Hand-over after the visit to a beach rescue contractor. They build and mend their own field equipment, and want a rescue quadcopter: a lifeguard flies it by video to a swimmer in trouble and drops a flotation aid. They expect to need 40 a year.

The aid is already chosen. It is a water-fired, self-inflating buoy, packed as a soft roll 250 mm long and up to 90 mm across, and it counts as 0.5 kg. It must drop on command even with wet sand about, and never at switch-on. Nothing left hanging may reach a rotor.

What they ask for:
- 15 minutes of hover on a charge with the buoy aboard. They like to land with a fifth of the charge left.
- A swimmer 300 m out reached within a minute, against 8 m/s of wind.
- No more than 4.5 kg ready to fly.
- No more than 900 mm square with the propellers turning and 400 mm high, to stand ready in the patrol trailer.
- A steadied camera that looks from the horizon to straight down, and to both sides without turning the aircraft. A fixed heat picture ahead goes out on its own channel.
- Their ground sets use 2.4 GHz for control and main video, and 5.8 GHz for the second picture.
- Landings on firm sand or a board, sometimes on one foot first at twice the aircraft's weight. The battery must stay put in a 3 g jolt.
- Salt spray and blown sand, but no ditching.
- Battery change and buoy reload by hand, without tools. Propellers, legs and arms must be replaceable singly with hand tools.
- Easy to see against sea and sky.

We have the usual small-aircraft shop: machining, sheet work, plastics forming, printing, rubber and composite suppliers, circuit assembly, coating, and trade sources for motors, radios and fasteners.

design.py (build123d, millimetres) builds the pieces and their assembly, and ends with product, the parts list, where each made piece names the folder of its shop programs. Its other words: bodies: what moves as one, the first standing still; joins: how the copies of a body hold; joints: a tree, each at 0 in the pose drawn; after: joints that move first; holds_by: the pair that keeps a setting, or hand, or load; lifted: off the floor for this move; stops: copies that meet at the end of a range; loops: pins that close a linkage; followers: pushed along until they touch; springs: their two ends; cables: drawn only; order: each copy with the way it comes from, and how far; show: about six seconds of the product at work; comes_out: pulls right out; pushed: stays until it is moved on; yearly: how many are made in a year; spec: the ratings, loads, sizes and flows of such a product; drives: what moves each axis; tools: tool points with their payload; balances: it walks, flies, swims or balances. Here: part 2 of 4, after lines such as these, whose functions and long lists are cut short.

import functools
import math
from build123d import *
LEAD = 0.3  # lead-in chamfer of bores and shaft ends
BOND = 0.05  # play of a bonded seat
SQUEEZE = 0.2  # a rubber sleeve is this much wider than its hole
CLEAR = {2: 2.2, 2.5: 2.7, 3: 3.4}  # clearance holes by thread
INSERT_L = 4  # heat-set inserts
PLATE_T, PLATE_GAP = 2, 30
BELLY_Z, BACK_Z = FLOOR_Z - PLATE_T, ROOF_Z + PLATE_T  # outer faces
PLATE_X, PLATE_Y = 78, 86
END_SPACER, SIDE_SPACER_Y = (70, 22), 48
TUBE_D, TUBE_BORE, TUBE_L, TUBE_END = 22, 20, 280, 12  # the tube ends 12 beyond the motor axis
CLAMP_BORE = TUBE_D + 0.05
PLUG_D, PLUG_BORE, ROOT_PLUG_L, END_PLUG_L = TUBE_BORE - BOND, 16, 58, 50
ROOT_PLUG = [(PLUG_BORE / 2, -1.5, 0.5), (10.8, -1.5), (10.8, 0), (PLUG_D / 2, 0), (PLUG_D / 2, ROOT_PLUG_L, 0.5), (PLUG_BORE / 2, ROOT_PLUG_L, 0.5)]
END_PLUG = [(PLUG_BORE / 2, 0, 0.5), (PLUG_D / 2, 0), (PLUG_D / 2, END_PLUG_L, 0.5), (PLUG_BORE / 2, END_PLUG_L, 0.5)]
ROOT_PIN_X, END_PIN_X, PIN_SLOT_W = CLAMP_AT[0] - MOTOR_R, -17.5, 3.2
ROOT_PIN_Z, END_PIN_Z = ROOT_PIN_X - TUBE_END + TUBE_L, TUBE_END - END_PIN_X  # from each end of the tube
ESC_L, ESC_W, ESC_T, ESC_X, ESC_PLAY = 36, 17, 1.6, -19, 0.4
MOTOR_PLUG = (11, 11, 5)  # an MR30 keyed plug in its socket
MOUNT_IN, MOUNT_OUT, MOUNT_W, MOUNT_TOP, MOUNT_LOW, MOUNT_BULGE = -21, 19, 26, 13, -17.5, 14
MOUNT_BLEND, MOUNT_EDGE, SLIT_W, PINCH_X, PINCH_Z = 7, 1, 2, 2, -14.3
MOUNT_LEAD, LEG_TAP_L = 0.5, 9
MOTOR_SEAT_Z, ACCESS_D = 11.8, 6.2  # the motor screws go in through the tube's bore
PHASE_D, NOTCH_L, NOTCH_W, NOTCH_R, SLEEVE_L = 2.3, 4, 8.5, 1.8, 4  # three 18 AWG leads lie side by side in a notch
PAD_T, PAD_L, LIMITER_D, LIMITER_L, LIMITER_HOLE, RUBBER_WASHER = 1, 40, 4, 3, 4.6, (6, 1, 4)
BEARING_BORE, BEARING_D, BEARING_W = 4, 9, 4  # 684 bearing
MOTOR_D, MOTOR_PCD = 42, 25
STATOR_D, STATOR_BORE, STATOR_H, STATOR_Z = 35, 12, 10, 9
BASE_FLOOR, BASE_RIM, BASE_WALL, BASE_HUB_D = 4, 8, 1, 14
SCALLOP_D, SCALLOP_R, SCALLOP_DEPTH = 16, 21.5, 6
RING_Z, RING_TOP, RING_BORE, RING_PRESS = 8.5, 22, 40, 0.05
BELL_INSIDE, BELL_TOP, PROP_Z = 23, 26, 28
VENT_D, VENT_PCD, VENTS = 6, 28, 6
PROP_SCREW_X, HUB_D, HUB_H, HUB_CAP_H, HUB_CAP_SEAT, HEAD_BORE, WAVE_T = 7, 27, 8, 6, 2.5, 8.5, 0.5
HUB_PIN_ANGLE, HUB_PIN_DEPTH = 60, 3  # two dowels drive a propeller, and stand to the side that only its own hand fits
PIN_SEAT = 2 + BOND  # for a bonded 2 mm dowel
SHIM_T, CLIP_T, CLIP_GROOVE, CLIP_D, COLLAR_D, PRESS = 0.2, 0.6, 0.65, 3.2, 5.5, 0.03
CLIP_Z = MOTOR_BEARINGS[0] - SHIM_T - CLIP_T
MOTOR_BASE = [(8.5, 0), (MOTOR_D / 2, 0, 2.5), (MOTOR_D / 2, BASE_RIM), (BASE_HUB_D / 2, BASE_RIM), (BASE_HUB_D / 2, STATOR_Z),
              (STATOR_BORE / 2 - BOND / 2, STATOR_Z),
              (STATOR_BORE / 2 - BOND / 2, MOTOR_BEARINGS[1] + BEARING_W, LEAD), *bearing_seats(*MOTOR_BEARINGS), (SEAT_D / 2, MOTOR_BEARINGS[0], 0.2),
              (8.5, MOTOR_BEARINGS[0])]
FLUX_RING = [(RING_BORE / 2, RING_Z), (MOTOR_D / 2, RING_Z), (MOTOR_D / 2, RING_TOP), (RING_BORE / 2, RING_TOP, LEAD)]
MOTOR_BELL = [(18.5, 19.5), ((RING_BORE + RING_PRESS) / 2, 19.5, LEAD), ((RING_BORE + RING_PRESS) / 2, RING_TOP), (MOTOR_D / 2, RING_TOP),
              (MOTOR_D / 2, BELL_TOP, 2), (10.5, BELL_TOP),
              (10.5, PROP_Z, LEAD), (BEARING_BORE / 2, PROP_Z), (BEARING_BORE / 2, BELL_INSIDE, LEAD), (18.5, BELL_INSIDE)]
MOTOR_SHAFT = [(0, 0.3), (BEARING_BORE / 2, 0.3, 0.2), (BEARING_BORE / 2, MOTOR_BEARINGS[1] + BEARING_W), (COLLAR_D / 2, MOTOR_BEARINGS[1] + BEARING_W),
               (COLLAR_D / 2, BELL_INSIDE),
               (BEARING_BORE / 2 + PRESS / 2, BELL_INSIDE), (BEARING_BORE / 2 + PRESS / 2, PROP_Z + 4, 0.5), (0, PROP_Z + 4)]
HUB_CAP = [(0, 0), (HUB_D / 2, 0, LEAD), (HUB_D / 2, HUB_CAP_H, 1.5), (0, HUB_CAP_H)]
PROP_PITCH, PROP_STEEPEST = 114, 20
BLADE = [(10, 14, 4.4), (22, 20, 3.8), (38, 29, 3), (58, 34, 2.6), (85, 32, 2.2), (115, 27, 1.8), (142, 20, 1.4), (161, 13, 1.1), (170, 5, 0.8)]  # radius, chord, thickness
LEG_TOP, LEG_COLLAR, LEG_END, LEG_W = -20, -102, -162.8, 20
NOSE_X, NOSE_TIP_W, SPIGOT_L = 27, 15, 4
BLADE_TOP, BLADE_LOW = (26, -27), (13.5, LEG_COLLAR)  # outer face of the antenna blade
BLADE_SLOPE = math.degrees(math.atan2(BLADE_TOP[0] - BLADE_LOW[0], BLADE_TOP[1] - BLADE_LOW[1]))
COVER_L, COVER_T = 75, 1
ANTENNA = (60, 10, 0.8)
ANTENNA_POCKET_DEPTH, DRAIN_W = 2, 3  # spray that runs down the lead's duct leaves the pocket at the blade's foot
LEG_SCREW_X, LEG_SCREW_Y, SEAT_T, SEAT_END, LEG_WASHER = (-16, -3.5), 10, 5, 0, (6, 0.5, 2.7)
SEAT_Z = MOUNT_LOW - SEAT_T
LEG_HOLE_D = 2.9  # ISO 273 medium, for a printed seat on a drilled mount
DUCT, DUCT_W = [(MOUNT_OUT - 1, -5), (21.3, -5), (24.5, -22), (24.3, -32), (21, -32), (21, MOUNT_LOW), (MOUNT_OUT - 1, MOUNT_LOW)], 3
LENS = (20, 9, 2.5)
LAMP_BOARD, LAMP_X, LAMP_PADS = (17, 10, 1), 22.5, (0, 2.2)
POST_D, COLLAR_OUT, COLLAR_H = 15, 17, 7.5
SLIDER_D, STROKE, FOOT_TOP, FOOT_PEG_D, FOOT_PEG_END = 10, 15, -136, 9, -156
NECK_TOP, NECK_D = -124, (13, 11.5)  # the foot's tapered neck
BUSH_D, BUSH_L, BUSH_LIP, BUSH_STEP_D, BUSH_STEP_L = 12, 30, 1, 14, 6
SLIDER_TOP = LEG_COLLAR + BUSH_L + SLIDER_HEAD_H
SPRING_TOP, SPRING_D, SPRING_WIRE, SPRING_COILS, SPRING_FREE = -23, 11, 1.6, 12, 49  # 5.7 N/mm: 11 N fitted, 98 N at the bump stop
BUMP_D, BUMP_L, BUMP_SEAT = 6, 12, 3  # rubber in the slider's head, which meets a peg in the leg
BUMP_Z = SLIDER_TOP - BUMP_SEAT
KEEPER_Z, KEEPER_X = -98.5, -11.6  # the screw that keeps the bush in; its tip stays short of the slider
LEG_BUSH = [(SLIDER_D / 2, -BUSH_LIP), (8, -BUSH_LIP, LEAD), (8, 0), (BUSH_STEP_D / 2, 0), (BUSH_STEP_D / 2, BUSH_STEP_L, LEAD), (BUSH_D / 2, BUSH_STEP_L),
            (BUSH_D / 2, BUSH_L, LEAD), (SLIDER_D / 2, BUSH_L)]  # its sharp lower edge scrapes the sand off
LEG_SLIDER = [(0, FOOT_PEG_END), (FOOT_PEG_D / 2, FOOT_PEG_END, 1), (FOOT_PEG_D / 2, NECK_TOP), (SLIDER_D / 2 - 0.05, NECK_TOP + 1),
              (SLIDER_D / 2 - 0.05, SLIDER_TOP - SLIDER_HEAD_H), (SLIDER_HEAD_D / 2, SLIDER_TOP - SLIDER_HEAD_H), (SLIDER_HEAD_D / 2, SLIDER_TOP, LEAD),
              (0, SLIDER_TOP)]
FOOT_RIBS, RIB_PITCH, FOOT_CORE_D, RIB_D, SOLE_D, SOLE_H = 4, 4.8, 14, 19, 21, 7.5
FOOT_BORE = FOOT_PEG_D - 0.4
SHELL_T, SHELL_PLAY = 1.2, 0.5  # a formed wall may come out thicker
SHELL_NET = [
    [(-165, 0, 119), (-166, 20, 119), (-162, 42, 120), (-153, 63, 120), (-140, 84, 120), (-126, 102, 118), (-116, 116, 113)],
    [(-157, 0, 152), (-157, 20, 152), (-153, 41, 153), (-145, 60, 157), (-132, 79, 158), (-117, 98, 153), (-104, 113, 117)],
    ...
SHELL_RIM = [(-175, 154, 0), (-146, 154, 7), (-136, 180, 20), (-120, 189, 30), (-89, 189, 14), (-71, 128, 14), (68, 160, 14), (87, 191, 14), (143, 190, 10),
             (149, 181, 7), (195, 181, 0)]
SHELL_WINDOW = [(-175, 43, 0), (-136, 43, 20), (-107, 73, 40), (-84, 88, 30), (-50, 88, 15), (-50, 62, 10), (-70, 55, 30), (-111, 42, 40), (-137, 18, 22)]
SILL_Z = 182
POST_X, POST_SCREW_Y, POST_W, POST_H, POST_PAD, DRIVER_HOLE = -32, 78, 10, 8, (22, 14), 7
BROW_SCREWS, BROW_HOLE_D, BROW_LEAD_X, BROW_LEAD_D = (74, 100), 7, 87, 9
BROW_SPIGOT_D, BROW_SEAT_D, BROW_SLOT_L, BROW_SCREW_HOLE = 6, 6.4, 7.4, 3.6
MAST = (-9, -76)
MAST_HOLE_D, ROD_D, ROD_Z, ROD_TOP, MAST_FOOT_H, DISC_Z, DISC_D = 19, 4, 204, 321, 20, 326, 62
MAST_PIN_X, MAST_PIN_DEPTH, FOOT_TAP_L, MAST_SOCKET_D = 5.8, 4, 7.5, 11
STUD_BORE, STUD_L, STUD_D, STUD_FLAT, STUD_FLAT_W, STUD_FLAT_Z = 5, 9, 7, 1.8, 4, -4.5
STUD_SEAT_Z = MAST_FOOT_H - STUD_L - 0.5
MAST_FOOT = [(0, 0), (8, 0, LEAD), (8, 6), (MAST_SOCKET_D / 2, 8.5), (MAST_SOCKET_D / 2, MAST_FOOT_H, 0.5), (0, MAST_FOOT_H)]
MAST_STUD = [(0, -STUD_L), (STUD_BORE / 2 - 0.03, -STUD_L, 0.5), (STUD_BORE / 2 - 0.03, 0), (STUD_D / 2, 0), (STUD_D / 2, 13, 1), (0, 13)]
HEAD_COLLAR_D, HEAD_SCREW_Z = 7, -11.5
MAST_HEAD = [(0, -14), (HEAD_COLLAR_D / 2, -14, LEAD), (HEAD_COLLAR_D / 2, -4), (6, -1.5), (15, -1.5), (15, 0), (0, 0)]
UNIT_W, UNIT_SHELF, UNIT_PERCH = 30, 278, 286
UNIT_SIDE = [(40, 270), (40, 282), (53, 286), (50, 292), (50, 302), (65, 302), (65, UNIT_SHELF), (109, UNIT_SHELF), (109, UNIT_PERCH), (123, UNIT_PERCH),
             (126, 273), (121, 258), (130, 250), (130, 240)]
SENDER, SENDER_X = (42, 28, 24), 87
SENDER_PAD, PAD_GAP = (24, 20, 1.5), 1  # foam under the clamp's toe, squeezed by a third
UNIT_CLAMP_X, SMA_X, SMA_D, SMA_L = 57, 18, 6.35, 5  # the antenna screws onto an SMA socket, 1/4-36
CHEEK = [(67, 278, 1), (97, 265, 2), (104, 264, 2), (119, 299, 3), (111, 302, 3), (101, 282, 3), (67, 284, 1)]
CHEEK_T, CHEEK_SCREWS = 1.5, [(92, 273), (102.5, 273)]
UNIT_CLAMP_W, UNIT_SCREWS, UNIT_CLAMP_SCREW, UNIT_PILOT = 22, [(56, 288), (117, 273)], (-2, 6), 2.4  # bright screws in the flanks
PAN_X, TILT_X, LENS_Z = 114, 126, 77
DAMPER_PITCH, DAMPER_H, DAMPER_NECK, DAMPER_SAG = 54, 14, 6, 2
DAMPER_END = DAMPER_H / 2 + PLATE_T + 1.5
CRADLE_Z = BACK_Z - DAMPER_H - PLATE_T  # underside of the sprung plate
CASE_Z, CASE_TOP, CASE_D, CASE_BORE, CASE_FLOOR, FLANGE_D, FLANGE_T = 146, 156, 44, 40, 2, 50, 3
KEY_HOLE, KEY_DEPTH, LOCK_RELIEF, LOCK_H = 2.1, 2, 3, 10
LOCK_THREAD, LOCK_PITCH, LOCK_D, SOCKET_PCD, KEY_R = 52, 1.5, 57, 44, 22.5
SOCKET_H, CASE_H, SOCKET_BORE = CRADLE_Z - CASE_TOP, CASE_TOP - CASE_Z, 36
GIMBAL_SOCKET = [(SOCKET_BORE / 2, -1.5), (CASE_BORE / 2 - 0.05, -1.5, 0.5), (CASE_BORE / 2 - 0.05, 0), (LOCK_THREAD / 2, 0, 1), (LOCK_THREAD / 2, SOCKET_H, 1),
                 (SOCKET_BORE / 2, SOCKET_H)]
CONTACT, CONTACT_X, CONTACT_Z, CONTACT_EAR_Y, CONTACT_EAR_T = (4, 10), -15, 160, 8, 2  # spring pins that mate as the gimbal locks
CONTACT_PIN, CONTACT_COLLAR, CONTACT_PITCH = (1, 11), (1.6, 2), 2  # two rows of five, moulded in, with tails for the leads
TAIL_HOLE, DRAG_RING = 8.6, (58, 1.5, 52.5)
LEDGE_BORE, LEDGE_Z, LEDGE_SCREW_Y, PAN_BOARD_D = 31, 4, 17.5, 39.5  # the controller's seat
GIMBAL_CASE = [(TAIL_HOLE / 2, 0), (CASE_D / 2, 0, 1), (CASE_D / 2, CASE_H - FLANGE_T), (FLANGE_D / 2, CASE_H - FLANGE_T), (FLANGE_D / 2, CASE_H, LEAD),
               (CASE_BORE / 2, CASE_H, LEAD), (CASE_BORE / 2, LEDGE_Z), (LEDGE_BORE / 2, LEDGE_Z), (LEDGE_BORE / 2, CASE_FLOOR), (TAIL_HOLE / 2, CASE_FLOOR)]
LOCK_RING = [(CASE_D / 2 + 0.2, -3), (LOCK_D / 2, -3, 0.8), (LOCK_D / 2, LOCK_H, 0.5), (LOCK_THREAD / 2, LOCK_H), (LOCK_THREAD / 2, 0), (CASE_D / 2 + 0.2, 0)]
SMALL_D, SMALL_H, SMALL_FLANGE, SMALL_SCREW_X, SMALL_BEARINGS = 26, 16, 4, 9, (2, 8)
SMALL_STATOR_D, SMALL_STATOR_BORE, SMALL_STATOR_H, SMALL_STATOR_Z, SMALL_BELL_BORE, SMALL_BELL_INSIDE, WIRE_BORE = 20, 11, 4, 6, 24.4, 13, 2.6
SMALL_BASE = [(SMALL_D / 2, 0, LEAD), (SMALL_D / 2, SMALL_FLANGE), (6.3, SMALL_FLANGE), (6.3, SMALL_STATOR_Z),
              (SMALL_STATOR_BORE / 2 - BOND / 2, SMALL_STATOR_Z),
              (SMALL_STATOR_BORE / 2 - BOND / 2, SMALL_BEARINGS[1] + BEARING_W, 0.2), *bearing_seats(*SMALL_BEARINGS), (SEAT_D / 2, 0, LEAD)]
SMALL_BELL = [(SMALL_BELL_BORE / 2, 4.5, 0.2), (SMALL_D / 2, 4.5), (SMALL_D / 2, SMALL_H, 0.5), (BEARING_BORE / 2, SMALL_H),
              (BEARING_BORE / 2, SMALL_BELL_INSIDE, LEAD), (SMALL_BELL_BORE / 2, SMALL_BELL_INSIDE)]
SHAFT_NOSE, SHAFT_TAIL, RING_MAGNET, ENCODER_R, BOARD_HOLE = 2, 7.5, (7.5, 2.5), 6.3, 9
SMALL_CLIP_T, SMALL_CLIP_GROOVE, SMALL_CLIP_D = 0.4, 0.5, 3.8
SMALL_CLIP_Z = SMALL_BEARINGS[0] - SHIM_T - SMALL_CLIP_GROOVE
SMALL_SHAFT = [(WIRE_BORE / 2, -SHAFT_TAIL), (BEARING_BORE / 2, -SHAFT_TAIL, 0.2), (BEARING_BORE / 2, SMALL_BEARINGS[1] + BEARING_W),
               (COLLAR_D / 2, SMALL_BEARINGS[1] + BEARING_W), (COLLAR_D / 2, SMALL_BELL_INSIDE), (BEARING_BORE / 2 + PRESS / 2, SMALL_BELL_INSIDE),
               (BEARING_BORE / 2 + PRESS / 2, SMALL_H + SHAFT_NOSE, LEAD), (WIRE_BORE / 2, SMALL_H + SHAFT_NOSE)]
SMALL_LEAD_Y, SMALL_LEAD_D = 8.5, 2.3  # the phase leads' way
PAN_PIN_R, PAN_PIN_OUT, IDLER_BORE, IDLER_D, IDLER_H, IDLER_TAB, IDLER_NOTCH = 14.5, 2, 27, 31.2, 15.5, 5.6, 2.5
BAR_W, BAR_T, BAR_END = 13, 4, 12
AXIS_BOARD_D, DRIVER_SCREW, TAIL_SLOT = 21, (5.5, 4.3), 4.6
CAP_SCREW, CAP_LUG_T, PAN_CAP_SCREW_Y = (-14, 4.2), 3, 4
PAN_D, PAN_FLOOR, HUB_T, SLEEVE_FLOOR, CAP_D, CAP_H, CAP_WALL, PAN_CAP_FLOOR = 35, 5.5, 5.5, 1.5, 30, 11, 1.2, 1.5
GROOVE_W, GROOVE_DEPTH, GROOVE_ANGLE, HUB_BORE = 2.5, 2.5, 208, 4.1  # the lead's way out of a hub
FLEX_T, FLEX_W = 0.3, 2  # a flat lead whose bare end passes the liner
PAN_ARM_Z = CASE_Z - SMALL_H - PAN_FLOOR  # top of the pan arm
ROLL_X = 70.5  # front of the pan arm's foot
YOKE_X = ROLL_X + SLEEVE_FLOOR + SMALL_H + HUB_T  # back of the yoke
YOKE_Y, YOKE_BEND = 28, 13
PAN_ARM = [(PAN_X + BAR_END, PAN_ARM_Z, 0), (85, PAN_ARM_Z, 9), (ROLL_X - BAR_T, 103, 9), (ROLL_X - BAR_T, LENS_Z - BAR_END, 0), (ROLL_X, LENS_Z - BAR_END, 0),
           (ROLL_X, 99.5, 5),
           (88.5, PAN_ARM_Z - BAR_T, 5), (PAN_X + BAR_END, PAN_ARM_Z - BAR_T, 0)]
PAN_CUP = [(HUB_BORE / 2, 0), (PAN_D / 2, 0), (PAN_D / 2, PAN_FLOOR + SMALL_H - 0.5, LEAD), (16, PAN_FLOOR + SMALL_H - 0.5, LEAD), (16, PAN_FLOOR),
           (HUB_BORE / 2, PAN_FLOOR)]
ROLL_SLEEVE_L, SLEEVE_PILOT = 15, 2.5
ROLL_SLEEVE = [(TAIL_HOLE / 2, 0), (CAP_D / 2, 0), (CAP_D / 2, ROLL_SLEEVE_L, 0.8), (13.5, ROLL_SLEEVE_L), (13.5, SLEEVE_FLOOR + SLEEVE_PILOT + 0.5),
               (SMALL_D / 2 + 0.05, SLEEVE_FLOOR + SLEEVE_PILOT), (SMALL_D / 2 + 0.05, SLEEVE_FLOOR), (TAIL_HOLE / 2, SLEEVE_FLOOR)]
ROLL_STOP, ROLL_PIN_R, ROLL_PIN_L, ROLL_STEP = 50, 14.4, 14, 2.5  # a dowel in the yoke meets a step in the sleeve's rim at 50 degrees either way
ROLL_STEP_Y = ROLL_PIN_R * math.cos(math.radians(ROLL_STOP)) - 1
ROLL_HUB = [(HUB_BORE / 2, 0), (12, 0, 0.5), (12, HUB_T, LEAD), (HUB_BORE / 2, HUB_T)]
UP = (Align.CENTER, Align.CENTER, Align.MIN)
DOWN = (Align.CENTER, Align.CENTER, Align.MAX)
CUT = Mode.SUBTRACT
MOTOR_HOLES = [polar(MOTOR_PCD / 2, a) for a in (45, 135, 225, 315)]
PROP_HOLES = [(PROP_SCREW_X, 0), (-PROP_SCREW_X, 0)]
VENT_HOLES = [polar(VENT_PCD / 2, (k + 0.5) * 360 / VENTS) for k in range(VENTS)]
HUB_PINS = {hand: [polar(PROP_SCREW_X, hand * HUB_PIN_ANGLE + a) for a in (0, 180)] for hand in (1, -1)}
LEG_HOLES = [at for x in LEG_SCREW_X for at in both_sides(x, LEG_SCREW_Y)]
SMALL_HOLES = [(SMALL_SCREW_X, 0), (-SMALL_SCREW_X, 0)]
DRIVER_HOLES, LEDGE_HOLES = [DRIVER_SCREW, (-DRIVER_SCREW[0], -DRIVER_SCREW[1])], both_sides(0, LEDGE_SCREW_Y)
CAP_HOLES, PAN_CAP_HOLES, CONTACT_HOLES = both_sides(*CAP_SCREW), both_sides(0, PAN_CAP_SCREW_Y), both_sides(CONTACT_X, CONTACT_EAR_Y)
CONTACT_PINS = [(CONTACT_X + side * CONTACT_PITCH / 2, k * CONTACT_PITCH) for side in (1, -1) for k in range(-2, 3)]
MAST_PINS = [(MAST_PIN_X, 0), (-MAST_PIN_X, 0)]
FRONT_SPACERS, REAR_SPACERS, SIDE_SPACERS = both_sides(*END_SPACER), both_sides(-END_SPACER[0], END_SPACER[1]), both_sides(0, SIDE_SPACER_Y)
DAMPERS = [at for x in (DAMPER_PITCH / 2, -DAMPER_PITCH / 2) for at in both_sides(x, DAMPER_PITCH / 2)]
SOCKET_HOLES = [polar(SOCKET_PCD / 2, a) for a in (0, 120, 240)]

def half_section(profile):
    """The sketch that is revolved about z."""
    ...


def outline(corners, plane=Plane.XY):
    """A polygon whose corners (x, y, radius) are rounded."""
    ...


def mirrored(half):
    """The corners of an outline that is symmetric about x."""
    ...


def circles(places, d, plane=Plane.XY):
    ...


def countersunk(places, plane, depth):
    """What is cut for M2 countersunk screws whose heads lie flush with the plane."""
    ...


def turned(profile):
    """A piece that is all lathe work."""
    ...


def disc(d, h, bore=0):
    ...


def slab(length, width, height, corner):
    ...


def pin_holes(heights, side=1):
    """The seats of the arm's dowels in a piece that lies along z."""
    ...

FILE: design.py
def make_arm_tube():
    with BuildPart() as tube:
        add(disc(TUBE_D, TUBE_L, TUBE_BORE))
        extrude(pin_holes([ROOT_PIN_Z, TUBE_L - END_PIN_Z]), -TUBE_D / 2, mode=CUT)
    return tube.part


def make_root_plug():
    with BuildPart() as plug:
        revolve(half_section(ROOT_PLUG), Axis.Z)
        extrude(pin_holes([ROOT_PIN_Z]), -TUBE_D / 2, mode=CUT)
    return plug.part


def make_end_plug():
    """Stiffens the tube under the mount, carries the speed controller in two grooves and leads its heat to the tube."""
    with BuildPart() as plug:
        revolve(half_section(END_PLUG), Axis.Z)
        Box(ESC_T + ESC_PLAY, ESC_W + ESC_PLAY, END_PLUG_L, align=UP, mode=CUT)
        extrude(pin_holes([END_PIN_Z], -1), TUBE_D / 2, mode=CUT)
    return plug.part


def make_speed_controller():
    with BuildPart() as esc:
        Box(ESC_L, ESC_W, ESC_T)
        Box(ESC_L - 2, 11, 7)  # switches and capacitors under a sleeve
        with Locations((ESC_L / 2, 0)):
            Box(*MOTOR_PLUG, align=(Align.MIN, Align.CENTER, Align.CENTER))
    return esc.part


def mount_section():
    """The motor mount seen along the arm."""
    with BuildSketch() as sketch:
        with Locations((0, (MOUNT_TOP + MOUNT_LOW) / 2)):
            RectangleRounded(MOUNT_W, MOUNT_TOP - MOUNT_LOW, MOUNT_EDGE)
        with BuildSketch(mode=Mode.PRIVATE) as bulge:
            Circle(MOUNT_BULGE)
            Rectangle(2 * MOUNT_BULGE, MOUNT_TOP, mode=Mode.INTERSECT)
        add(bulge.sketch)
        fillet([v for v in sketch.vertices() if 1 < abs(v.Y) < MOUNT_TOP / 2], MOUNT_BLEND)
    return sketch.sketch


def make_motor_mount():
    with BuildPart() as mount:
        extrude(Plane.YZ.offset(MOUNT_IN) * mount_section(), MOUNT_OUT - MOUNT_IN, dir=(1, 0, 0))
        extrude(circles([(0, 0)], CLAMP_BORE, Plane.YZ), 30, both=True, mode=CUT)
        chamfer(mount.edges().filter_by(GeomType.CIRCLE).filter_by(lambda e: abs(e.radius - CLAMP_BORE / 2) < 0.01), MOUNT_LEAD)
        Box(60, SLIT_W, -MOUNT_LOW, align=DOWN, mode=CUT)
        underside = Plane.XY.offset(MOUNT_LOW)
        extrude(circles(MOTOR_HOLES, ACCESS_D, underside), MOTOR_SEAT_Z - MOUNT_LOW, mode=CUT)
        extrude(circles(MOTOR_HOLES, LIMITER_HOLE), MOUNT_TOP, mode=CUT)
        with BuildSketch():  # the motor's leads drop in with their plug on
            with Locations((MOUNT_OUT, 0)):
                RectangleRounded(2 * NOTCH_L, NOTCH_W, NOTCH_R)
        extrude(amount=MOUNT_TOP, mode=CUT)
        with BuildSketch(underside):  # the arm's dowel slides in to the end of this slot
            SlotCenterPoint((MOUNT_IN, 0), (END_PIN_X, 0), PIN_SLOT_W)
        extrude(amount=-MOUNT_LOW, mode=CUT)
        extrude(circles(LEG_HOLES, 2.5, underside), LEG_TAP_L, mode=CUT)
        extrude(circles([(PINCH_X, PINCH_Z)], CLEAR[3], Plane.XZ), MOUNT_W, mode=CUT)
        extrude(circles([(PINCH_X, PINCH_Z)], 3, Plane.XZ), -MOUNT_W, mode=CUT)
    return mount.part


def make_motor_damper():
    with BuildPart() as pad:
        with BuildSketch():
            with Locations(((MOUNT_IN + MOUNT_OUT) / 2, 0)):
                RectangleRounded(PAD_L, MOUNT_W, 4)
            with Locations(*MOTOR_HOLES):
                Circle(LIMITER_D / 2 + 0.1, mode=CUT)
            with Locations((MOUNT_OUT, 0)):
                RectangleRounded(2 * NOTCH_L + 1, NOTCH_W + 1, 2, mode=CUT)
            Circle(6, mode=CUT)
        extrude(amount=PAD_T)
    return pad.part


def make_lead_sleeve():
    """Pressed flat round the three phase leads."""
    with BuildPart() as sleeve:
        with BuildSketch():
            SlotOverall(NOTCH_W + SQUEEZE, NOTCH_L, rotation=90)
            SlotOverall(3 * PHASE_D + 0.3, PHASE_D + 0.2, rotation=90, mode=CUT)
        extrude(amount=SLEEVE_L)
    return sleeve.part


# ---------------------------------------------------------------- motors
def make_motor_base():
    with BuildPart() as base:
        revolve(half_section(MOTOR_BASE), Axis.Z)
        with BuildSketch(Plane.XY.offset(BASE_FLOOR)):
            Circle(MOTOR_D / 2 - BASE_WALL)
            Circle(BASE_HUB_D / 2, mode=CUT)
        extrude(amount=BASE_RIM - BASE_FLOOR, mode=CUT)
        with PolarLocations(SCALLOP_R, 4):
            Cylinder(SCALLOP_D / 2, SCALLOP_DEPTH, align=UP, mode=CUT)
        extrude(circles(MOTOR_HOLES, 3), BASE_FLOOR, mode=CUT)
    return base.part


def stator_core(d, bore, high, teeth, back, tooth):
    with BuildPart() as core:
        with BuildSketch():
            Circle(d / 2)
            Circle(d / 2 - back / 2, mode=CUT)
            with PolarLocations(d / 2, teeth, 180 / teeth):
                Rectangle(2 * back, tooth * 0.7, mode=CUT)
            with PolarLocations(bore / 2, teeth):
                Rectangle((d - bore) / 2 - back / 4, tooth, align=(Align.MIN, Align.CENTER))
            Circle(bore / 2 + back)
            Circle(bore / 2, mode=CUT)
        extrude(amount=high)
        chamfer(core.edges().filter_by(GeomType.CIRCLE).filter_by(lambda e: abs(e.radius - bore / 2) < 0.01), 0.2)
    return core.part


def stator_winding(inner, outer, high, teeth, tooth, build):
    """One coil on each tooth, joined by the star wire."""
    with BuildPart() as winding:
        for k in range(teeth):
            with BuildSketch(Plane.YZ.rotated((0, 0, 360 * k / teeth)).offset(inner)):
                with Locations((0, high / 2)):
                    SlotOverall(high + 3 * build, tooth + 2 * build, rotation=90)
                    Rectangle(tooth, high, mode=CUT)
            extrude(amount=outer - inner)
        with BuildSketch(Plane.XY.offset(-build)):
            Circle(inner + 1)
            Circle(inner + 0.4, mode=CUT)
        extrude(amount=build / 2)
    return winding.part


def magnet_set(outer, inner, high, poles, back):
    """Arc magnets on a carrier ring."""
    with BuildPart() as magnets:
        with BuildSketch():
            Circle(outer / 2)
            Circle(inner / 2, mode=CUT)
            with PolarLocations(outer / 2 - back, poles):
                Rectangle(4, outer / 22, align=(Align.MAX, Align.CENTER), mode=CUT)
        extrude(amount=high)
    return magnets.part


def make_stator_core():
    return stator_core(STATOR_D, STATOR_BORE, STATOR_H, 12, 2.2, 2.2)


def make_stator_winding():
    return stator_winding(9.5, 15.5, STATOR_H, 12, 2.2, 1.3)


def make_magnets():
    return magnet_set(RING_BORE - BOND, STATOR_D + 0.6, STATOR_H + 0.5, 14, 0.3)


def make_flux_ring():
    return turned(FLUX_RING)


def make_motor_bell():
    with BuildPart() as bell:
        revolve(half_section(MOTOR_BELL), Axis.Z)
        extrude(circles(VENT_HOLES, VENT_D), PROP_Z, mode=CUT)
        extrude(circles(PROP_HOLES, 3), PROP_Z, mode=CUT)
        extrude(circles(HUB_PINS[1] + HUB_PINS[-1], PIN_SEAT, Plane.XY.offset(PROP_Z)), -HUB_PIN_DEPTH, mode=CUT)
    return bell.part


def make_motor_shaft():
    with BuildPart() as shaft:
        revolve(half_section(MOTOR_SHAFT), Axis.Z)
        with BuildSketch(Plane.XY.offset(CLIP_Z)):  # groove for a DIN 6799 clip
            Circle(BEARING_BORE)
            Circle(CLIP_D / 2, mode=CUT)
        extrude(amount=CLIP_GROOVE, mode=CUT)
    return shaft.part


def make_hub_cap():
    with BuildPart() as cap:
        revolve(half_section(HUB_CAP), Axis.Z)
        extrude(circles(PROP_HOLES, CLEAR[3]), HUB_CAP_H, mode=CUT)
        extrude(circles(PROP_HOLES, HEAD_BORE, Plane.XY.offset(HUB_CAP_SEAT)), HUB_CAP_H, mode=CUT)
    return cap.part


def make_propeller(hand):
    """hand 1 turns anticlockwise seen from above."""
    with BuildPart() as blade:
        for r, chord, thick in BLADE:
            with BuildSketch(Plane.YZ.offset(r)):
                with Locations((0, HUB_H / 2)):
                    Ellipse(chord / 2, thick / 2, rotation=hand * min(math.degrees(math.atan(PROP_PITCH / (2 * math.pi * r))), PROP_STEEPEST))
        loft()
    with BuildPart() as propeller:
        Cylinder(HUB_D / 2, HUB_H, align=UP)
        with PolarLocations(0, 2):
            add(blade.part)
        extrude(circles([(0, 0)], HUB_D + 1, Plane.XY.offset(HUB_H)), 2, mode=CUT)
        extrude(circles([(0, 0)], BEARING_BORE + 0.1), HUB_H, mode=CUT)
        extrude(circles(PROP_HOLES, 3.2), HUB_H, mode=CUT)
        extrude(circles(HUB_PINS[hand], CLEAR[2]), HUB_PIN_DEPTH + 1, mode=CUT)
    return propeller.part


# ---------------------------------------------------------------- leg
BLADE_FACE = Pos(BLADE_TOP[0], 0, BLADE_TOP[1]) * Rot(0, 90 + BLADE_SLOPE, 0)  # x runs down the blade, z out of it


def make_upper_leg():
    side = [(MOUNT_OUT, MOUNT_TOP), (NOSE_X - 1, MOUNT_TOP, 2), (NOSE_X, 9), (NOSE_X, LEG_TOP, 20), BLADE_TOP, BLADE_LOW, (3, LEG_COLLAR), (3, LEG_COLLAR + 4),
            (8, LEG_COLLAR + 4),
            (19, LEG_TOP - 7, 8), (13, LEG_TOP), (MOUNT_IN, LEG_TOP), (MOUNT_IN, MOUNT_LOW), (MOUNT_OUT, MOUNT_LOW)]
    with BuildPart() as leg:
        extrude(outline(side, Plane.XZ), LEG_W / 2, both=True)
        with BuildSketch(Plane.XY.offset(LEG_TOP)):  # the seat under the mount
            with Locations(((MOUNT_IN + MOUNT_OUT) / 2, 0)):
                Rectangle(MOUNT_OUT - MOUNT_IN, MOUNT_W)
        extrude(amount=MOUNT_LOW - LEG_TOP)
        extrude(outline([(MOUNT_IN, LEG_TOP), (MOUNT_IN, SEAT_Z), (SEAT_END, SEAT_Z), (SEAT_END + 10, LEG_TOP)], Plane.XZ), MOUNT_W / 2, both=True)
        with BuildSketch(Plane.YZ.offset(MOUNT_OUT)):  # the nose closes the mount's end
            with Locations((0, (MOUNT_TOP + LEG_TOP) / 2)):
                RectangleRounded(MOUNT_W, MOUNT_TOP - LEG_TOP, 2)
        with BuildSketch(Plane.YZ.offset(NOSE_X + 0.5)):
            with Locations((0, -1)):
                RectangleRounded(NOSE_TIP_W, 25, 4)
        loft()
        with BuildPart(mode=Mode.PRIVATE) as spigot:
            revolve(half_section([(0, 0), (TUBE_D / 2 - 0.2, 0, 0.8), (TUBE_D / 2 - 0.2, SPIGOT_L), (0, SPIGOT_L)]), Axis.Z)
        with Locations(Plane.YZ.offset(MOUNT_OUT - SPIGOT_L)):
            add(spigot.part)
        collar, step, peg = LEG_COLLAR + COLLAR_H, LEG_COLLAR + BUSH_STEP_L + LEAD, BUMP_Z + BUMP_L + STROKE
        revolve(half_section([(0, LEG_TOP), (POST_D / 2, LEG_TOP), (POST_D / 2, collar + 1.5), (COLLAR_OUT / 2, collar), (COLLAR_OUT / 2, LEG_COLLAR),
                              (0, LEG_COLLAR)]), Axis.Z)
        extrude(circles([(0, KEEPER_Z)], 6.6, Plane.YZ), KEEPER_X)
        revolve(half_section([(0, peg), (BUMP_D / 2, peg), (BUMP_D / 2, SPRING_TOP), (BUSH_D / 2 + BOND, SPRING_TOP), (BUSH_D / 2 + BOND, step),
                              (BUSH_STEP_D / 2 + BOND, step), (BUSH_STEP_D / 2 + BOND, LEG_COLLAR), (0, LEG_COLLAR)]), Axis.Z, mode=CUT)
        extrude(circles([(0, KEEPER_Z)], 3.5, Plane.YZ), KEEPER_X, mode=CUT)
        extrude(circles(LEG_HOLES, LEG_HOLE_D, Plane.XY.offset(SEAT_Z)), SEAT_T, mode=CUT)
        with Locations((MOUNT_OUT, 0, 0)):  # room for the phase leads, then the lamp
            Box(SPIGOT_L, LAMP_BOARD[1] + 1, TUBE_D, align=(Align.MAX, Align.CENTER, Align.CENTER), mode=CUT)
            Box(2 * (LAMP_X - MOUNT_OUT), LAMP_BOARD[1] + 0.6, LAMP_BOARD[0] + 0.6, mode=CUT)
            Box(30, LENS[1] - 1.6, LAMP_BOARD[0] - 2, mode=CUT)
        with BuildSketch(Plane.YZ.offset(NOSE_X + 1 - LENS[2])):
            RectangleRounded(LENS[1] + 0.6, LENS[0] + 0.6, 2.3)
        extrude(amount=5, mode=CUT)
        with Locations(BLADE_FACE):  # rebate for the cover, pocket for the antenna and its drain
            with Locations((COVER_L / 2 + 2, 0, -COVER_T)):
                Box(COVER_L + 4, LEG_W + 1, 5, align=UP, mode=CUT)
            with Locations((0, 0, -COVER_T)):
                Box((COVER_L + ANTENNA[0]) / 2, ANTENNA[1] + 2, ANTENNA_POCKET_DEPTH, align=(Align.MIN, Align.CENTER, Align.MAX), mode=CUT)
                Box(COVER_L + 4, DRAIN_W, ANTENNA_POCKET_DEPTH, align=(Align.MIN, Align.CENTER, Align.MAX), mode=CUT)
        extrude(outline(DUCT, Plane.XZ), DUCT_W / 2, both=True, mode=CUT)
    return leg.part


def make_antenna_cover():
    return slab(COVER_L, LEG_W, COVER_T, 1)


def make_lamp_lens():
    with BuildPart() as lens:
        add(slab(*LENS, 2))
        fillet(lens.edges().group_by(Axis.Z)[-1], 1)
    return lens.part


def make_lamp_board():
    with BuildPart() as board:
        Box(*LAMP_BOARD, align=UP)
    return board.part


def make_leg_bush():
    with BuildPart() as bush:
        revolve(half_section(LEG_BUSH), Axis.Z)
        extrude(circles([(0, KEEPER_Z - LEG_COLLAR)], CLEAR[2.5], Plane.YZ), -BUSH_D, mode=CUT)
    return bush.part


def make_leg_slider():
    with BuildPart() as slider:
        revolve(half_section(LEG_SLIDER), Axis.Z)
        extrude(circles([(0, 0)], BUMP_D - SQUEEZE, Plane.XY.offset(BUMP_Z)), BUMP_SEAT, mode=CUT)
    return slider.part


def make_leg_spring():
    return disc(SPRING_D, SPRING_TOP - SLIDER_TOP, SPRING_D - 2 * SPRING_WIRE)


def make_foot():
    """Its origin is on its axis, under the neck."""
    sole, neck = LEG_END - FOOT_TOP, NECK_TOP - FOOT_TOP
    ribs = []
    for k in range(FOOT_RIBS):
        z = -1 - k * RIB_PITCH
        ribs += [(FOOT_CORE_D / 2, z), (RIB_D / 2, z - 0.6, 0.7), (RIB_D / 2, z - 2.4, 0.7), (FOOT_CORE_D / 2, z - 3)]
    corners = [(FOOT_BORE / 2, neck), (NECK_D[1] / 2, neck), (NECK_D[0] / 2, 0), (FOOT_CORE_D / 2, 0), *ribs, (FOOT_CORE_D / 2, sole + SOLE_H),
               (SOLE_D / 2, sole + SOLE_H - 0.6, 1.5), (SOLE_D / 2, sole, 2.5), (0, sole),
               (0, FOOT_PEG_END - FOOT_TOP), (FOOT_BORE / 2, FOOT_PEG_END - FOOT_TOP)]
    with BuildPart() as foot:
        revolve(outline(corners, Plane.XZ), Axis.Z)
    return foot.part


# ---------------------------------------------------------------- shell, mast and top unit
def smoothed(points):
    """Points on the cubic B-spline that these control, four to a span."""
    p = [points[0] * 2 - points[1], *points, points[-1] * 2 - points[-2]]
    blends = [((1 - t) ** 3, 3 * t**3 - 6 * t**2 + 4, -3 * t**3 + 3 * t**2 + 3 * t + 1, t**3) for t in (0, 0.25, 0.5, 0.75)]
    return [(a * u + b * v + c * w + d * x) / 6 for a, b, c, d in zip(p, p[1:], p[2:], p[3:]) for u, v, w, x in blends] + [points[-1]]


@functools.cache
def skin():
    """The shell's outer surface before it is trimmed; its normal points outward."""
    rows = [smoothed([Vector(x, -y, z) for x, y, z in row[:0:-1]] + [Vector(p) for p in row]) for row in SHELL_NET]
    face = Face.make_surface_from_array_of_points([smoothed(list(column)) for column in zip(*rows)], tol=0.05, min_deg=3, max_deg=3)
    return face if face.normal_at(0.5, 0.5).Z > 0 else -face


@functools.cache
def shell_blank():
    return Solid.thicken(skin(), -SHELL_T)


def on_skin(start, way):
    """Where a ray from inside meets the skin, and the normal there."""
    point = max((p for p, _ in skin().find_intersection_points(Axis(start, way))), key=lambda p: p.dot(Vector(way)))
    return point, skin().normal_at(point)


def mast_seat():
    point, normal = on_skin((*MAST, 0), (0, 0, 1))
    return Plane(point, z_dir=normal)


def make_shell():
    with BuildPart() as shell:
        add(shell_blank())
        extrude(outline([*SHELL_RIM, (SHELL_RIM[-1][0], 100), (SHELL_RIM[0][0], 100)], Plane.XZ), 130, both=True, mode=CUT)
        extrude(outline(mirrored(SHELL_WINDOW), Plane.XY.offset(SILL_Z)), 80, dir=(0, 0, 1), mode=CUT)
        extrude(circles([(0, 0)], MAST_HOLE_D, mast_seat()), 6, both=True, mode=CUT)
        extrude(circles([(x, 0) for x in BROW_SCREWS], BROW_HOLE_D, Plane.XY.offset(240)), 50, mode=CUT)
        extrude(circles([(BROW_LEAD_X, 0)], BROW_LEAD_D, Plane.XY.offset(240)), 50, mode=CUT)
    return shell.part


def make_left_shell_post():
    """Bonded inside the flank, and screwed to the upper plate from below."""
    pad_w, pad_h = POST_PAD
    with BuildPart() as pad:
        with Locations((POST_X, PLATE_Y + 1, BACK_Z - 5)):
            Box(pad_w, 20, pad_h, align=(Align.CENTER, Align.MIN, Align.MIN))
        add(Solid.extrude(skin(), (0, -5, 0)), mode=Mode.INTERSECT)
    with BuildPart() as post:
        with Locations((POST_X, POST_SCREW_Y + 8, BACK_Z)):
            Box(POST_W, 26, POST_H, align=UP)
        add(pad.part)
        add(Solid.thicken(skin(), 15), mode=CUT)
        add(Solid.thicken(skin(), -SHELL_T - 0.1), mode=CUT)
        extrude(circles([(POST_X, POST_SCREW_Y)], 4, Plane.XY.offset(BACK_Z)), POST_H, mode=CUT)
    return post.part


def make_right_shell_post():
    with BuildPart() as post:
        add(mirror(make_left_shell_post(), Plane.XZ, mode=Mode.PRIVATE))
    return post.part


BRIDGE_Z, BRIDGE_W = BACK_Z + PLATE_T, 30


def brow_z(x):
    """The height of an insert's face in the bridge."""
    return round(on_skin((x, 0, 0), (0, 0, 1))[0].Z) - 4


def make_bridge():
    """Carries the top unit through the shell."""
    foot_x, foot_y = END_SPACER
    with BuildPart() as bridge:
        extrude(outline([(63, BRIDGE_Z), (80, BRIDGE_Z), (107, 246, 20), (107, 280), (66, 280), (63, 250, 20)], Plane.XZ), BRIDGE_W / 2, both=True)
        extrude(outline([(-12, BRIDGE_Z + 3, 2), (12, BRIDGE_Z + 3, 2), (12, 248, 8), (-12, 248, 8)], Plane.YZ), 200, both=True, mode=CUT)
        extrude(outline([(69, 196, 2), (78, 196, 2), (97, 241, 3), (69, 241, 3)], Plane.XZ), BRIDGE_W, both=True, mode=CUT)
        with BuildSketch(Plane.XY.offset(BRIDGE_Z)):
            with Locations((foot_x, 0)):
                RectangleRounded(14, 2 * foot_y + 10, 4)
            with Locations(*FRONT_SPACERS):
                Circle(CLEAR[3] / 2, mode=CUT)
        extrude(amount=4)
        add(Solid.extrude(skin(), (0, 0, 60)).translate((0, 0, -SHELL_T / 2)), mode=CUT)
        add(shell_blank(), mode=CUT)
        extrude(circles([(BROW_LEAD_X, 0)], BROW_LEAD_D, Plane.XY.offset(240)), 50, mode=CUT)
        extrude(circles([(x, 0) for x in BROW_SCREWS], 4, Plane.XY.offset(240)), 50, mode=CUT)
        rear, front = (Plane((x, 0, brow_z(x))) for x in BROW_SCREWS)
        with BuildSketch(rear):
            Circle(BROW_SEAT_D / 2)
        with BuildSketch(front):
            SlotOverall(BROW_SLOT_L, BROW_SEAT_D)
        extrude(amount=20, mode=CUT)
    return bridge.part

def make_unit_base():
    with BuildPart() as base:
        extrude(outline(UNIT_SIDE, Plane.XZ), UNIT_W / 2, both=True)
        add(Solid.extrude(skin(), (0, 0, -60)).translate((0, 0, SHELL_PLAY)), mode=CUT)
        for x in BROW_SCREWS:  # spigots that pass the shell and stand on the inserts
            extrude(circles([(x, 0)], BROW_SPIGOT_D, Plane.XY.offset(brow_z(x))), 8)
        extrude(circles([(BROW_LEAD_X, 0)], BROW_LEAD_D, Plane.XY.offset(240)), UNIT_SHELF - 240, mode=CUT)
        for x in BROW_SCREWS:
            extrude(circles([(x, 0)], BROW_SCREW_HOLE, Plane.XY.offset(240)), UNIT_SHELF - 240, mode=CUT)
            extrude(circles([(x, 0)], 6.5, Plane.XY.offset(brow_z(x) + 8)), UNIT_SHELF - brow_z(x) - 8, mode=CUT)
        extrude(circles([(UNIT_CLAMP_X, 0)], 4, Plane.XY.offset(UNIT_SHELF + SENDER[2])), -INSERT_L - 3, mode=CUT)
        extrude(circles(CHEEK_SCREWS, 1.8, Plane.XZ.offset(UNIT_W / 2)), -7, mode=CUT)
        extrude(circles(CHEEK_SCREWS, 1.8, Plane.XZ.offset(-UNIT_W / 2)), 7, mode=CUT)
        for side in (1, -1):
            extrude(circles(UNIT_SCREWS, UNIT_PILOT, Plane.XZ.offset(side * UNIT_W / 2)), -7 * side, mode=CUT)
        extrude(outline([(BROW_LEAD_X, 275.5), (100, 267), (130, 262), (130, 266), (101, 271), (BROW_LEAD_X + 2, UNIT_SHELF)], Plane.XZ.offset(-1)), 6,
                dir=(0, 1, 0), mode=CUT)  # way for the camera's lead
    return base.part


def make_unit_clamp():
    """Holds the sender down on its shelf; its origin is under the screw."""
    with BuildPart() as clamp:
        extrude(outline([(-7, 0), (8, 0), (8, PAD_GAP), (36, PAD_GAP), (36, 4, 1.5), (29, 10, 4), (-7, 12, 5)], Plane.XZ), UNIT_CLAMP_W / 2, both=True)
        for side in (1, -1):
            extrude(circles([UNIT_CLAMP_SCREW], UNIT_PILOT, Plane.XZ.offset(side * UNIT_CLAMP_W / 2)), -7 * side, mode=CUT)
        extrude(circles([(0, 0)], CLEAR[3]), 12, mode=CUT)
        extrude(circles([(0, 0)], 6.5, Plane.XY.offset(6)), 12, mode=CUT)
    return clamp.part


def make_sender_pad():
    return slab(*SENDER_PAD, 2)


def make_unit_cheek():
    with BuildPart() as cheek:
        extrude(outline(CHEEK), CHEEK_T, dir=(0, 0, 1))
        extrude(circles(CHEEK_SCREWS, 2.4), CHEEK_T, mode=CUT)
    return cheek.part


def make_video_sender():
    with BuildPart() as sender:
        add(slab(*SENDER, 2))
        with Locations(*[(-3, y, SENDER[2] / 2) for y in (SENDER[1] / 2, -SENDER[1] / 2)]):
            with GridLocations(7, 1, 4, 1):
                Box(2, 3, SENDER[2] - 8, mode=CUT)
        extrude(circles([(SMA_X, 0)], SMA_D, Plane.XY.offset(SENDER[2])), SMA_L)
    return sender.part


def make_sender_antenna():
    """A clover-leaf antenna in a round cap, on its elbow; the origin is on the sender's top."""
    with BuildPart() as antenna:
        with Locations(Pos(8, 0, 8) * Rot(90, 0, 0)):
            Cylinder(9, 16)
        fillet(antenna.edges().filter_by(GeomType.CIRCLE), 2)
        for side in (1, -1):
            with BuildSketch(Plane.XZ.offset(8 * side)):  # two rings in each face
                with Locations((8, 8)):
                    Circle(6.3)
                    Circle(5, mode=CUT)
                    Circle(3)
                    Circle(1.8, mode=CUT)
            extrude(amount=0.7, both=True, mode=CUT)
        Box(40, 20, 10, align=DOWN, mode=CUT)
        Cylinder(4.2, 8, align=UP)
        Cylinder(SMA_D / 2, SMA_L + 0.5, align=UP, mode=CUT)
    return antenna.part


def make_small_camera(side, lens_d, lens_l):
    """A cube camera that looks along x."""
    with BuildPart() as camera:
        add(slab(side, side, side, 1.5))
        with Locations(Pos(side / 2, 0, side / 2) * Rot(0, 90, 0)):
            Cylinder(lens_d / 2, lens_l, align=UP)
            with Locations((0, 0, lens_l)):
                Cylinder(lens_d / 2 - 1.2, 0.8, align=DOWN, mode=CUT)
    return camera.part


def make_mast_foot():
    with BuildPart() as foot:
        revolve(half_section(MAST_FOOT), Axis.Z)
        extrude(circles([(0, 0)], 3), FOOT_TAP_L, mode=CUT)
        extrude(circles(MAST_PINS, PIN_SEAT), MAST_PIN_DEPTH, mode=CUT)
        revolve(half_section([(0, STUD_SEAT_Z), (STUD_BORE / 2, STUD_SEAT_Z), (STUD_BORE / 2, MAST_FOOT_H - LEAD), (STUD_BORE / 2 + LEAD, MAST_FOOT_H),
                              (0, MAST_FOOT_H)]), Axis.Z, mode=CUT)
        extrude(circles([(0, MAST_FOOT_H + STUD_FLAT_Z)], 3, Plane.YZ), -MAST_SOCKET_D, mode=CUT)
    return foot.part


def make_mast_stud():
    with BuildPart() as stud:
        revolve(half_section(MAST_STUD), Axis.Z)
        with Locations((-STUD_FLAT, 0, STUD_FLAT_Z)):
            Box(2, STUD_D, STUD_FLAT_W, align=(Align.MAX, Align.CENTER, Align.CENTER), mode=CUT)
        extrude(circles([(0, 0)], ROD_D + BOND, Plane.XY.offset(ROD_Z - BACK_Z - MAST_FOOT_H)), 20, mode=CUT)
    return stud.part


def make_mast_head():
    with BuildPart() as head:
        revolve(half_section(MAST_HEAD), Axis.Z)
        extrude(circles([(0, 0)], ROD_D + BOND, Plane.XY.offset(ROD_TOP - DISC_Z)), -20, mode=CUT)
        extrude(circles([(0, HEAD_SCREW_Z)], 2, Plane.YZ), HEAD_COLLAR_D, mode=CUT)
    return head.part


def make_receiver_base():
    with BuildPart() as base:
        revolve(outline([(0, 0), (22, 0, 10), (DISC_D / 2, 3.5, 1.5), (DISC_D / 2, 7), (0, 7)], Plane.XZ), Axis.Z)
        with Locations(Pos(DISC_D / 2 - 3, 0, 4.5) * Rot(0, 90, 0)):
            Cone(2.4, 2, 11, align=UP)  # strain relief
    return base.part


def make_receiver_dome():
    with BuildPart() as dome:
        revolve(outline([(0, 0), (DISC_D / 2, 0), (DISC_D / 2 - 1, 3, 3), (17, 6.5, 40), (0, 6.5)], Plane.XZ), Axis.Z)
    return dome.part


def make_receiver_plug():
    return turned([(0, -15), (2, -15), (3.5, -10), (3.5, 10), (2, 15), (0, 15)])


# ---------------------------------------------------------------- gimbal
def make_damper_bracket():
    """Reaches forward from the upper plate; its origin is on the pan axis."""
    reach, rear = DAMPER_PITCH / 2 + 8, END_SPACER[0] - PAN_X - 8
    with BuildPart() as plate:
        extrude(outline(mirrored([(reach, reach, 8), (-reach, reach, 8), (rear, END_SPACER[1] + 7, 5)])), PLATE_T, dir=(0, 0, 1))
        extrude(circles(DAMPERS, DAMPER_NECK), PLATE_T, mode=CUT)
        extrude(circles([(x - PAN_X, y) for x, y in FRONT_SPACERS], CLEAR[3]), PLATE_T, mode=CUT)
        extrude(circles([(0, 0)], 44), PLATE_T, mode=CUT)
    return plate.part


def make_sprung_plate():
    with BuildPart() as plate:
        add(slab(DAMPER_PITCH + 14, DAMPER_PITCH + 14, PLATE_T, 7))
        extrude(circles(DAMPERS, DAMPER_NECK), PLATE_T, mode=CUT)
        extrude(circles(SOCKET_HOLES, CLEAR[2.5]), PLATE_T, mode=CUT)
        extrude(circles(CONTACT_HOLES, 2), PLATE_T, mode=CUT)
        with Locations((CONTACT_X, 0)):
            Box(CONTACT[0] + 0.3, CONTACT[1] + 0.3, PLATE_T, align=UP, mode=CUT)
    return plate.part


def make_contact_pin():
    with BuildPart() as pin:
        add(disc(*CONTACT_PIN))
        with Locations((0, 0, CONTACT_PIN[1] / 3)):
            Cylinder(CONTACT_COLLAR[0] / 2, CONTACT_COLLAR[1])
    return pin.part


def make_contact_block():
    """The fixed half of the gimbal's contacts; its origin is on the sprung plate, on the pan axis."""
    pin = make_contact_pin()
    with BuildPart() as block:
        with BuildSketch():
            with Locations((CONTACT_X, 0)):
                SlotCenterToCenter(2 * CONTACT_EAR_Y, CONTACT[0] + 1, rotation=90)
            with Locations(*CONTACT_HOLES):
                Circle(CLEAR[2] / 2, mode=CUT)
        extrude(amount=CONTACT_EAR_T)
        with Locations((CONTACT_X, 0)):
            Box(*CONTACT, CRADLE_Z + PLATE_T - CONTACT_Z, align=DOWN)
        with Locations(*[(x, y, CONTACT_Z - CRADLE_Z - PLATE_T) for x, y in CONTACT_PINS]):
            add(pin, mode=CUT)
    return block.part


def make_damper_ball():
    """About its middle; the heads are pulled through the plates."""
    h, neck = DAMPER_H / 2, DAMPER_NECK / 2
    half = [(1.7, DAMPER_END), (neck, DAMPER_END), (neck + 1, h + PLATE_T), (neck, h + PLATE_T), (neck, h), (4.5, h), (4.5, h - 1), (6.5, 2.5, 4)]
    with BuildPart() as ball:
        revolve(outline([*half, *[(c[0], -c[1], *c[2:]) for c in reversed(half)]], Plane.XZ), Axis.Z)
    return ball.part


def make_safety_pin():
    """Grips the ball's upper head. Its washer is wider than the plate's hole, and hangs clear until the ball tears."""
    top, low = DAMPER_END, -DAMPER_END - DAMPER_SAG - 1
    return turned([(0, top + 1.2), (4.5, top + 1.2), (4.5, top), (1.85, top), (1.85, top - 3), (1.55, top - 3.5), (1.55, low + 1.1), (1.2, low + 1.1),
                   (1.2, low), (1.65, low), (1.65, low - 0.8), (0.8, low - 3), (0, low - 3)])


def make_gimbal_socket():
    with BuildPart() as socket:
        revolve(half_section(GIMBAL_SOCKET), Axis.Z)
        extrude(circles(SOCKET_HOLES, 2.5), SOCKET_H, both=True, mode=CUT)
        extrude(circles([(0, KEY_R)], PIN_SEAT), SOCKET_H, mode=CUT)
    return socket.part


def make_gimbal_case():
    with BuildPart() as case:
        revolve(half_section(GIMBAL_CASE), Axis.Z)
        add(countersunk(SMALL_HOLES, Plane.XY.offset(CASE_FLOOR), CASE_FLOOR), mode=CUT)
        extrude(circles(LEDGE_HOLES, 2), LEDGE_Z, mode=CUT)
        extrude(circles([(0, -SMALL_LEAD_Y)], SMALL_LEAD_D), CASE_FLOOR, mode=CUT)
        extrude(circles([(0, KEY_R)], KEY_HOLE, Plane.XY.offset(CASE_H)), -KEY_DEPTH, mode=CUT)
        extrude(circles([(-PAN_PIN_R, 0)], PIN_SEAT), CASE_FLOOR, mode=CUT)
    return case.part


def make_lock_ring():
    return turned(LOCK_RING)


def make_drag_ring():
    """Foam that the lock ring squeezes by a third, so that it doesn't shake loose."""
    return disc(*DRAG_RING)


def make_stop_ring():
    with BuildPart() as ring:
        add(disc(IDLER_D, IDLER_H, IDLER_BORE))
        for z in (0, IDLER_H - IDLER_NOTCH):
            with BuildSketch(Plane.XY.offset(z)):
                Circle(IDLER_D)
                Rectangle(IDLER_D, IDLER_TAB, align=(Align.MIN, Align.CENTER), mode=CUT)
            extrude(amount=IDLER_NOTCH, mode=CUT)
    return ring.part


def gimbal_board(d, holes, sockets):
    """A round driver board. Its encoder chip stands beside the shaft's magnet; sockets (radius, angle) are flip-lock ones for the flat lead."""
    with BuildPart() as board:
        add(disc(d, 1, BOARD_HOLE))
        extrude(circles(holes, CLEAR[2]), 1, mode=CUT)
        extrude(circles([(0, -SMALL_LEAD_Y)], SMALL_LEAD_D), 1, mode=CUT)
        with Locations(Rot(0, 0, -35) * Pos(ENCODER_R, 0, 1)):
            Box(3, 3, 0.9, align=UP)
        with Locations(*[Rot(0, 0, angle) * Pos(r, 0, 1) for r, angle in sockets]):
            Box(3, FLEX_W + 2, 1.2, align=UP)
    return board.part


def make_axis_board():
    return gimbal_board(AXIS_BOARD_D, DRIVER_HOLES, [(7.3, 180), (7.3, 90)])


def make_gimbal_controller():
    with BuildPart() as board:
        add(gimbal_board(PAN_BOARD_D, LEDGE_HOLES, [(16, 0)]))
        with Locations((CONTACT_X, 0, 1)):  # the spring pins, at their working height
            Box(*CONTACT, CONTACT_Z - CASE_Z - LEDGE_Z - 1, align=UP)
    return board.part


def make_small_base():
    with BuildPart() as base:
        revolve(half_section(SMALL_BASE), Axis.Z)
        extrude(circles(SMALL_HOLES, 2), SMALL_FLANGE, mode=CUT)
        extrude(circles([(0, SMALL_LEAD_Y)], SMALL_LEAD_D), SMALL_FLANGE, mode=CUT)
    return base.part


def make_small_bell():
    with BuildPart() as bell:
        revolve(half_section(SMALL_BELL), Axis.Z)
        extrude(circles(SMALL_HOLES, 2), SMALL_H, mode=CUT)
    return bell.part


def make_small_shaft():
    with BuildPart() as shaft:
        revolve(half_section(SMALL_SHAFT), Axis.Z)
        with BuildSketch(Plane.XY.offset(SMALL_CLIP_Z)):  # groove for a DIN 471 circlip
            Circle(BEARING_BORE)
            Circle(SMALL_CLIP_D / 2, mode=CUT)
        extrude(amount=SMALL_CLIP_GROOVE, mode=CUT)
    return shaft.part


def make_small_core():
    return stator_core(SMALL_STATOR_D, SMALL_STATOR_BORE, SMALL_STATOR_H, 9, 1, 1.6)


def make_small_winding():
    return stator_winding(6.8, 9, SMALL_STATOR_H, 9, 1.6, 0.9)


def make_small_magnets():
    return magnet_set(SMALL_BELL_BORE - BOND, SMALL_STATOR_D + 0.6, SMALL_STATOR_H + 1, 12, 0.7)


def grooved_hub(profile, floor):
    """A hub between a bell and an arm; the lead leaves by a groove in the face on the arm."""
    with BuildPart() as hub:
        revolve(half_section(profile), Axis.Z)
        extrude(circles(SMALL_HOLES, CLEAR[2]), floor, mode=CUT)
        with Locations(Rot(0, 0, GROOVE_ANGLE)):
            Box(PAN_D, GROOVE_W, GROOVE_DEPTH, align=(Align.MIN, Align.CENTER, Align.MIN), mode=CUT)
    return hub.part


def make_pan_cup():
    with BuildPart() as cup:
        add(grooved_hub(PAN_CUP, PAN_FLOOR))
        extrude(circles([(-PAN_PIN_R, 0)], PIN_SEAT), PAN_FLOOR, mode=CUT)
    return cup.part


def make_roll_hub():
    return grooved_hub(ROLL_HUB, HUB_T)


def make_roll_sleeve():
    with BuildPart() as sleeve:
        revolve(half_section(ROLL_SLEEVE), Axis.Z)
        extrude(circles(SMALL_HOLES, CLEAR[2]), SLEEVE_FLOOR, mode=CUT)
        extrude(circles([(0, SMALL_LEAD_Y)], SMALL_LEAD_D), SLEEVE_FLOOR, mode=CUT)
        with Locations((0, ROLL_STEP_Y, ROLL_SLEEVE_L)):
            Box(CAP_D, CAP_D / 2, ROLL_STEP, align=(Align.CENTER, Align.MIN, Align.MAX), mode=CUT)
    return sleeve.part


PAN_ARM_END = Plane((PAN_X, PAN_ARM_Z - BAR_T, 0), (1, 0, 0), (0, -1, 0))  # faces of the arms that take the screw heads, about their joints
PAN_ARM_FOOT = Plane((ROLL_X - BAR_T, LENS_Z, 0), (0, -1, 0), (-1, 0, 0))
YOKE_BACK = Plane((YOKE_X - TILT_X + BAR_T, 0, 0), (0, 1, 0), (1, 0, 0))
YOKE_CHEEKS = [Plane((0, side * (YOKE_Y + BAR_T), 0), (1, 0, 0), (0, side, 0)) for side in (1, -1)]


def make_pan_arm():
    """Lies flat: its x and y are the aircraft's x and z. The motors' screws clamp metal to metal; boards and caps have their own."""
    with BuildPart() as arm:
        extrude(outline(PAN_ARM), BAR_W / 2, both=True)
        for face, tapped in ((PAN_ARM_END, PAN_CAP_HOLES), (PAN_ARM_FOOT, DRIVER_HOLES + CAP_HOLES)):
            add(countersunk(SMALL_HOLES, face, BAR_T), mode=CUT)
            extrude(circles(tapped, 2, face), -BAR_T, mode=CUT)
        extrude(circles([(0, 0)], TAIL_HOLE, PAN_ARM_FOOT), -BAR_T, mode=CUT)
    return arm.part


def yoke_outline():
    back = YOKE_X - TILT_X
    return outline(mirrored([(back, YOKE_Y + BAR_T, YOKE_BEND + BAR_T), (BAR_END, YOKE_Y + BAR_T, 0), (BAR_END, YOKE_Y, 0), (back + BAR_T, YOKE_Y, YOKE_BEND)]))


def make_yoke():
    """About the ball's centre. The ball comes in from below, its shaft's tail and its pivot's spigot in the cheeks' slots."""
    with BuildPart() as yoke:
        extrude(yoke_outline(), BAR_W / 2, both=True)
        for face in (YOKE_BACK, *YOKE_CHEEKS):
            add(countersunk(SMALL_HOLES, face, BAR_T), mode=CUT)
        for face in YOKE_CHEEKS:
            extrude(circles(DRIVER_HOLES + CAP_HOLES, 2, face), -BAR_T, mode=CUT)
        extrude(circles([(ROLL_PIN_R, 0)], PIN_SEAT, YOKE_BACK), -BAR_T, mode=CUT)
        with BuildSketch(Plane.XZ):
            with Locations((0, -BAR_W / 2)):
                SlotCenterToCenter(BAR_W, TAIL_SLOT, rotation=90)
        extrude(amount=YOKE_Y + BAR_T, both=True, mode=CUT)
    return yoke.part


def make_pan_cap():
    """Covers the pan arm's end from below; its origin is on the arm's top."""
    with BuildPart() as cap:
        Cylinder(PAN_D / 2, BAR_T + PAN_CAP_FLOOR, align=DOWN)
        fillet(cap.edges().group_by(Axis.Z)[0], 1.2)
        Cylinder(PAN_D / 2 - CAP_WALL, BAR_T, align=DOWN, mode=CUT)
        Box(PAN_D, BAR_W + 0.6, BAR_T, align=(Align.MAX, Align.CENTER, Align.MAX), mode=CUT)
        extrude(circles(PAN_CAP_HOLES, 2.4), -10, mode=CUT)
    return cap.part


def make_joint_cap():
    """Covers an arm's end and the board on it; the arm comes in from -x."""
    with BuildPart() as cap:
        Cylinder(CAP_D / 2, CAP_H, align=UP)
        fillet(cap.edges().group_by(Axis.Z)[-1], 2)
        Cylinder(CAP_D / 2 - CAP_WALL, CAP_H - CAP_WALL, align=UP, mode=CUT)
        Box(CAP_D, BAR_W + 0.6, BAR_T, align=(Align.MAX, Align.CENTER, Align.MIN), mode=CUT)
        inner = AXIS_BOARD_D / 2 + 0.3
        with BuildSketch(Plane.XY.offset(BAR_T)):  # it stands on the arm at both sides of the board
            Circle(CAP_D / 2 - 0.8)
            Rectangle(2 * inner, CAP_D, mode=CUT)
            Rectangle(CAP_D, BAR_W + 1, mode=Mode.INTERSECT)
        extrude(amount=CAP_H - CAP_WALL - BAR_T + 0.2)
        with BuildSketch(Plane.XY.offset(BAR_T)):  # the screws' lug
            with Locations((CAP_SCREW[0], 0)):
                RectangleRounded(-2 * (inner + CAP_SCREW[0]), BAR_W + 0.6, 2)
        extrude(amount=CAP_LUG_T)
        with Locations((0, 0, BAR_T)):  # the lead's way
            Box(CAP_D, FLEX_W + 1, 1.8, align=(Align.MAX, Align.CENTER, Align.MIN), mode=CUT)
        extrude(circles(CAP_HOLES, 2.4), CAP_H, mode=CUT)
        extrude(circles(CAP_HOLES, 4.5, Plane.XY.offset(BAR_T + CAP_LUG_T)), CAP_H, mode=CUT)
    return cap.part


def make_balance_disc():
    with BuildPart() as weight:
        add(disc(AXIS_BOARD_D, 1))
        extrude(circles(DRIVER_HOLES, 2.4), 1, mode=CUT)
    return weight.part
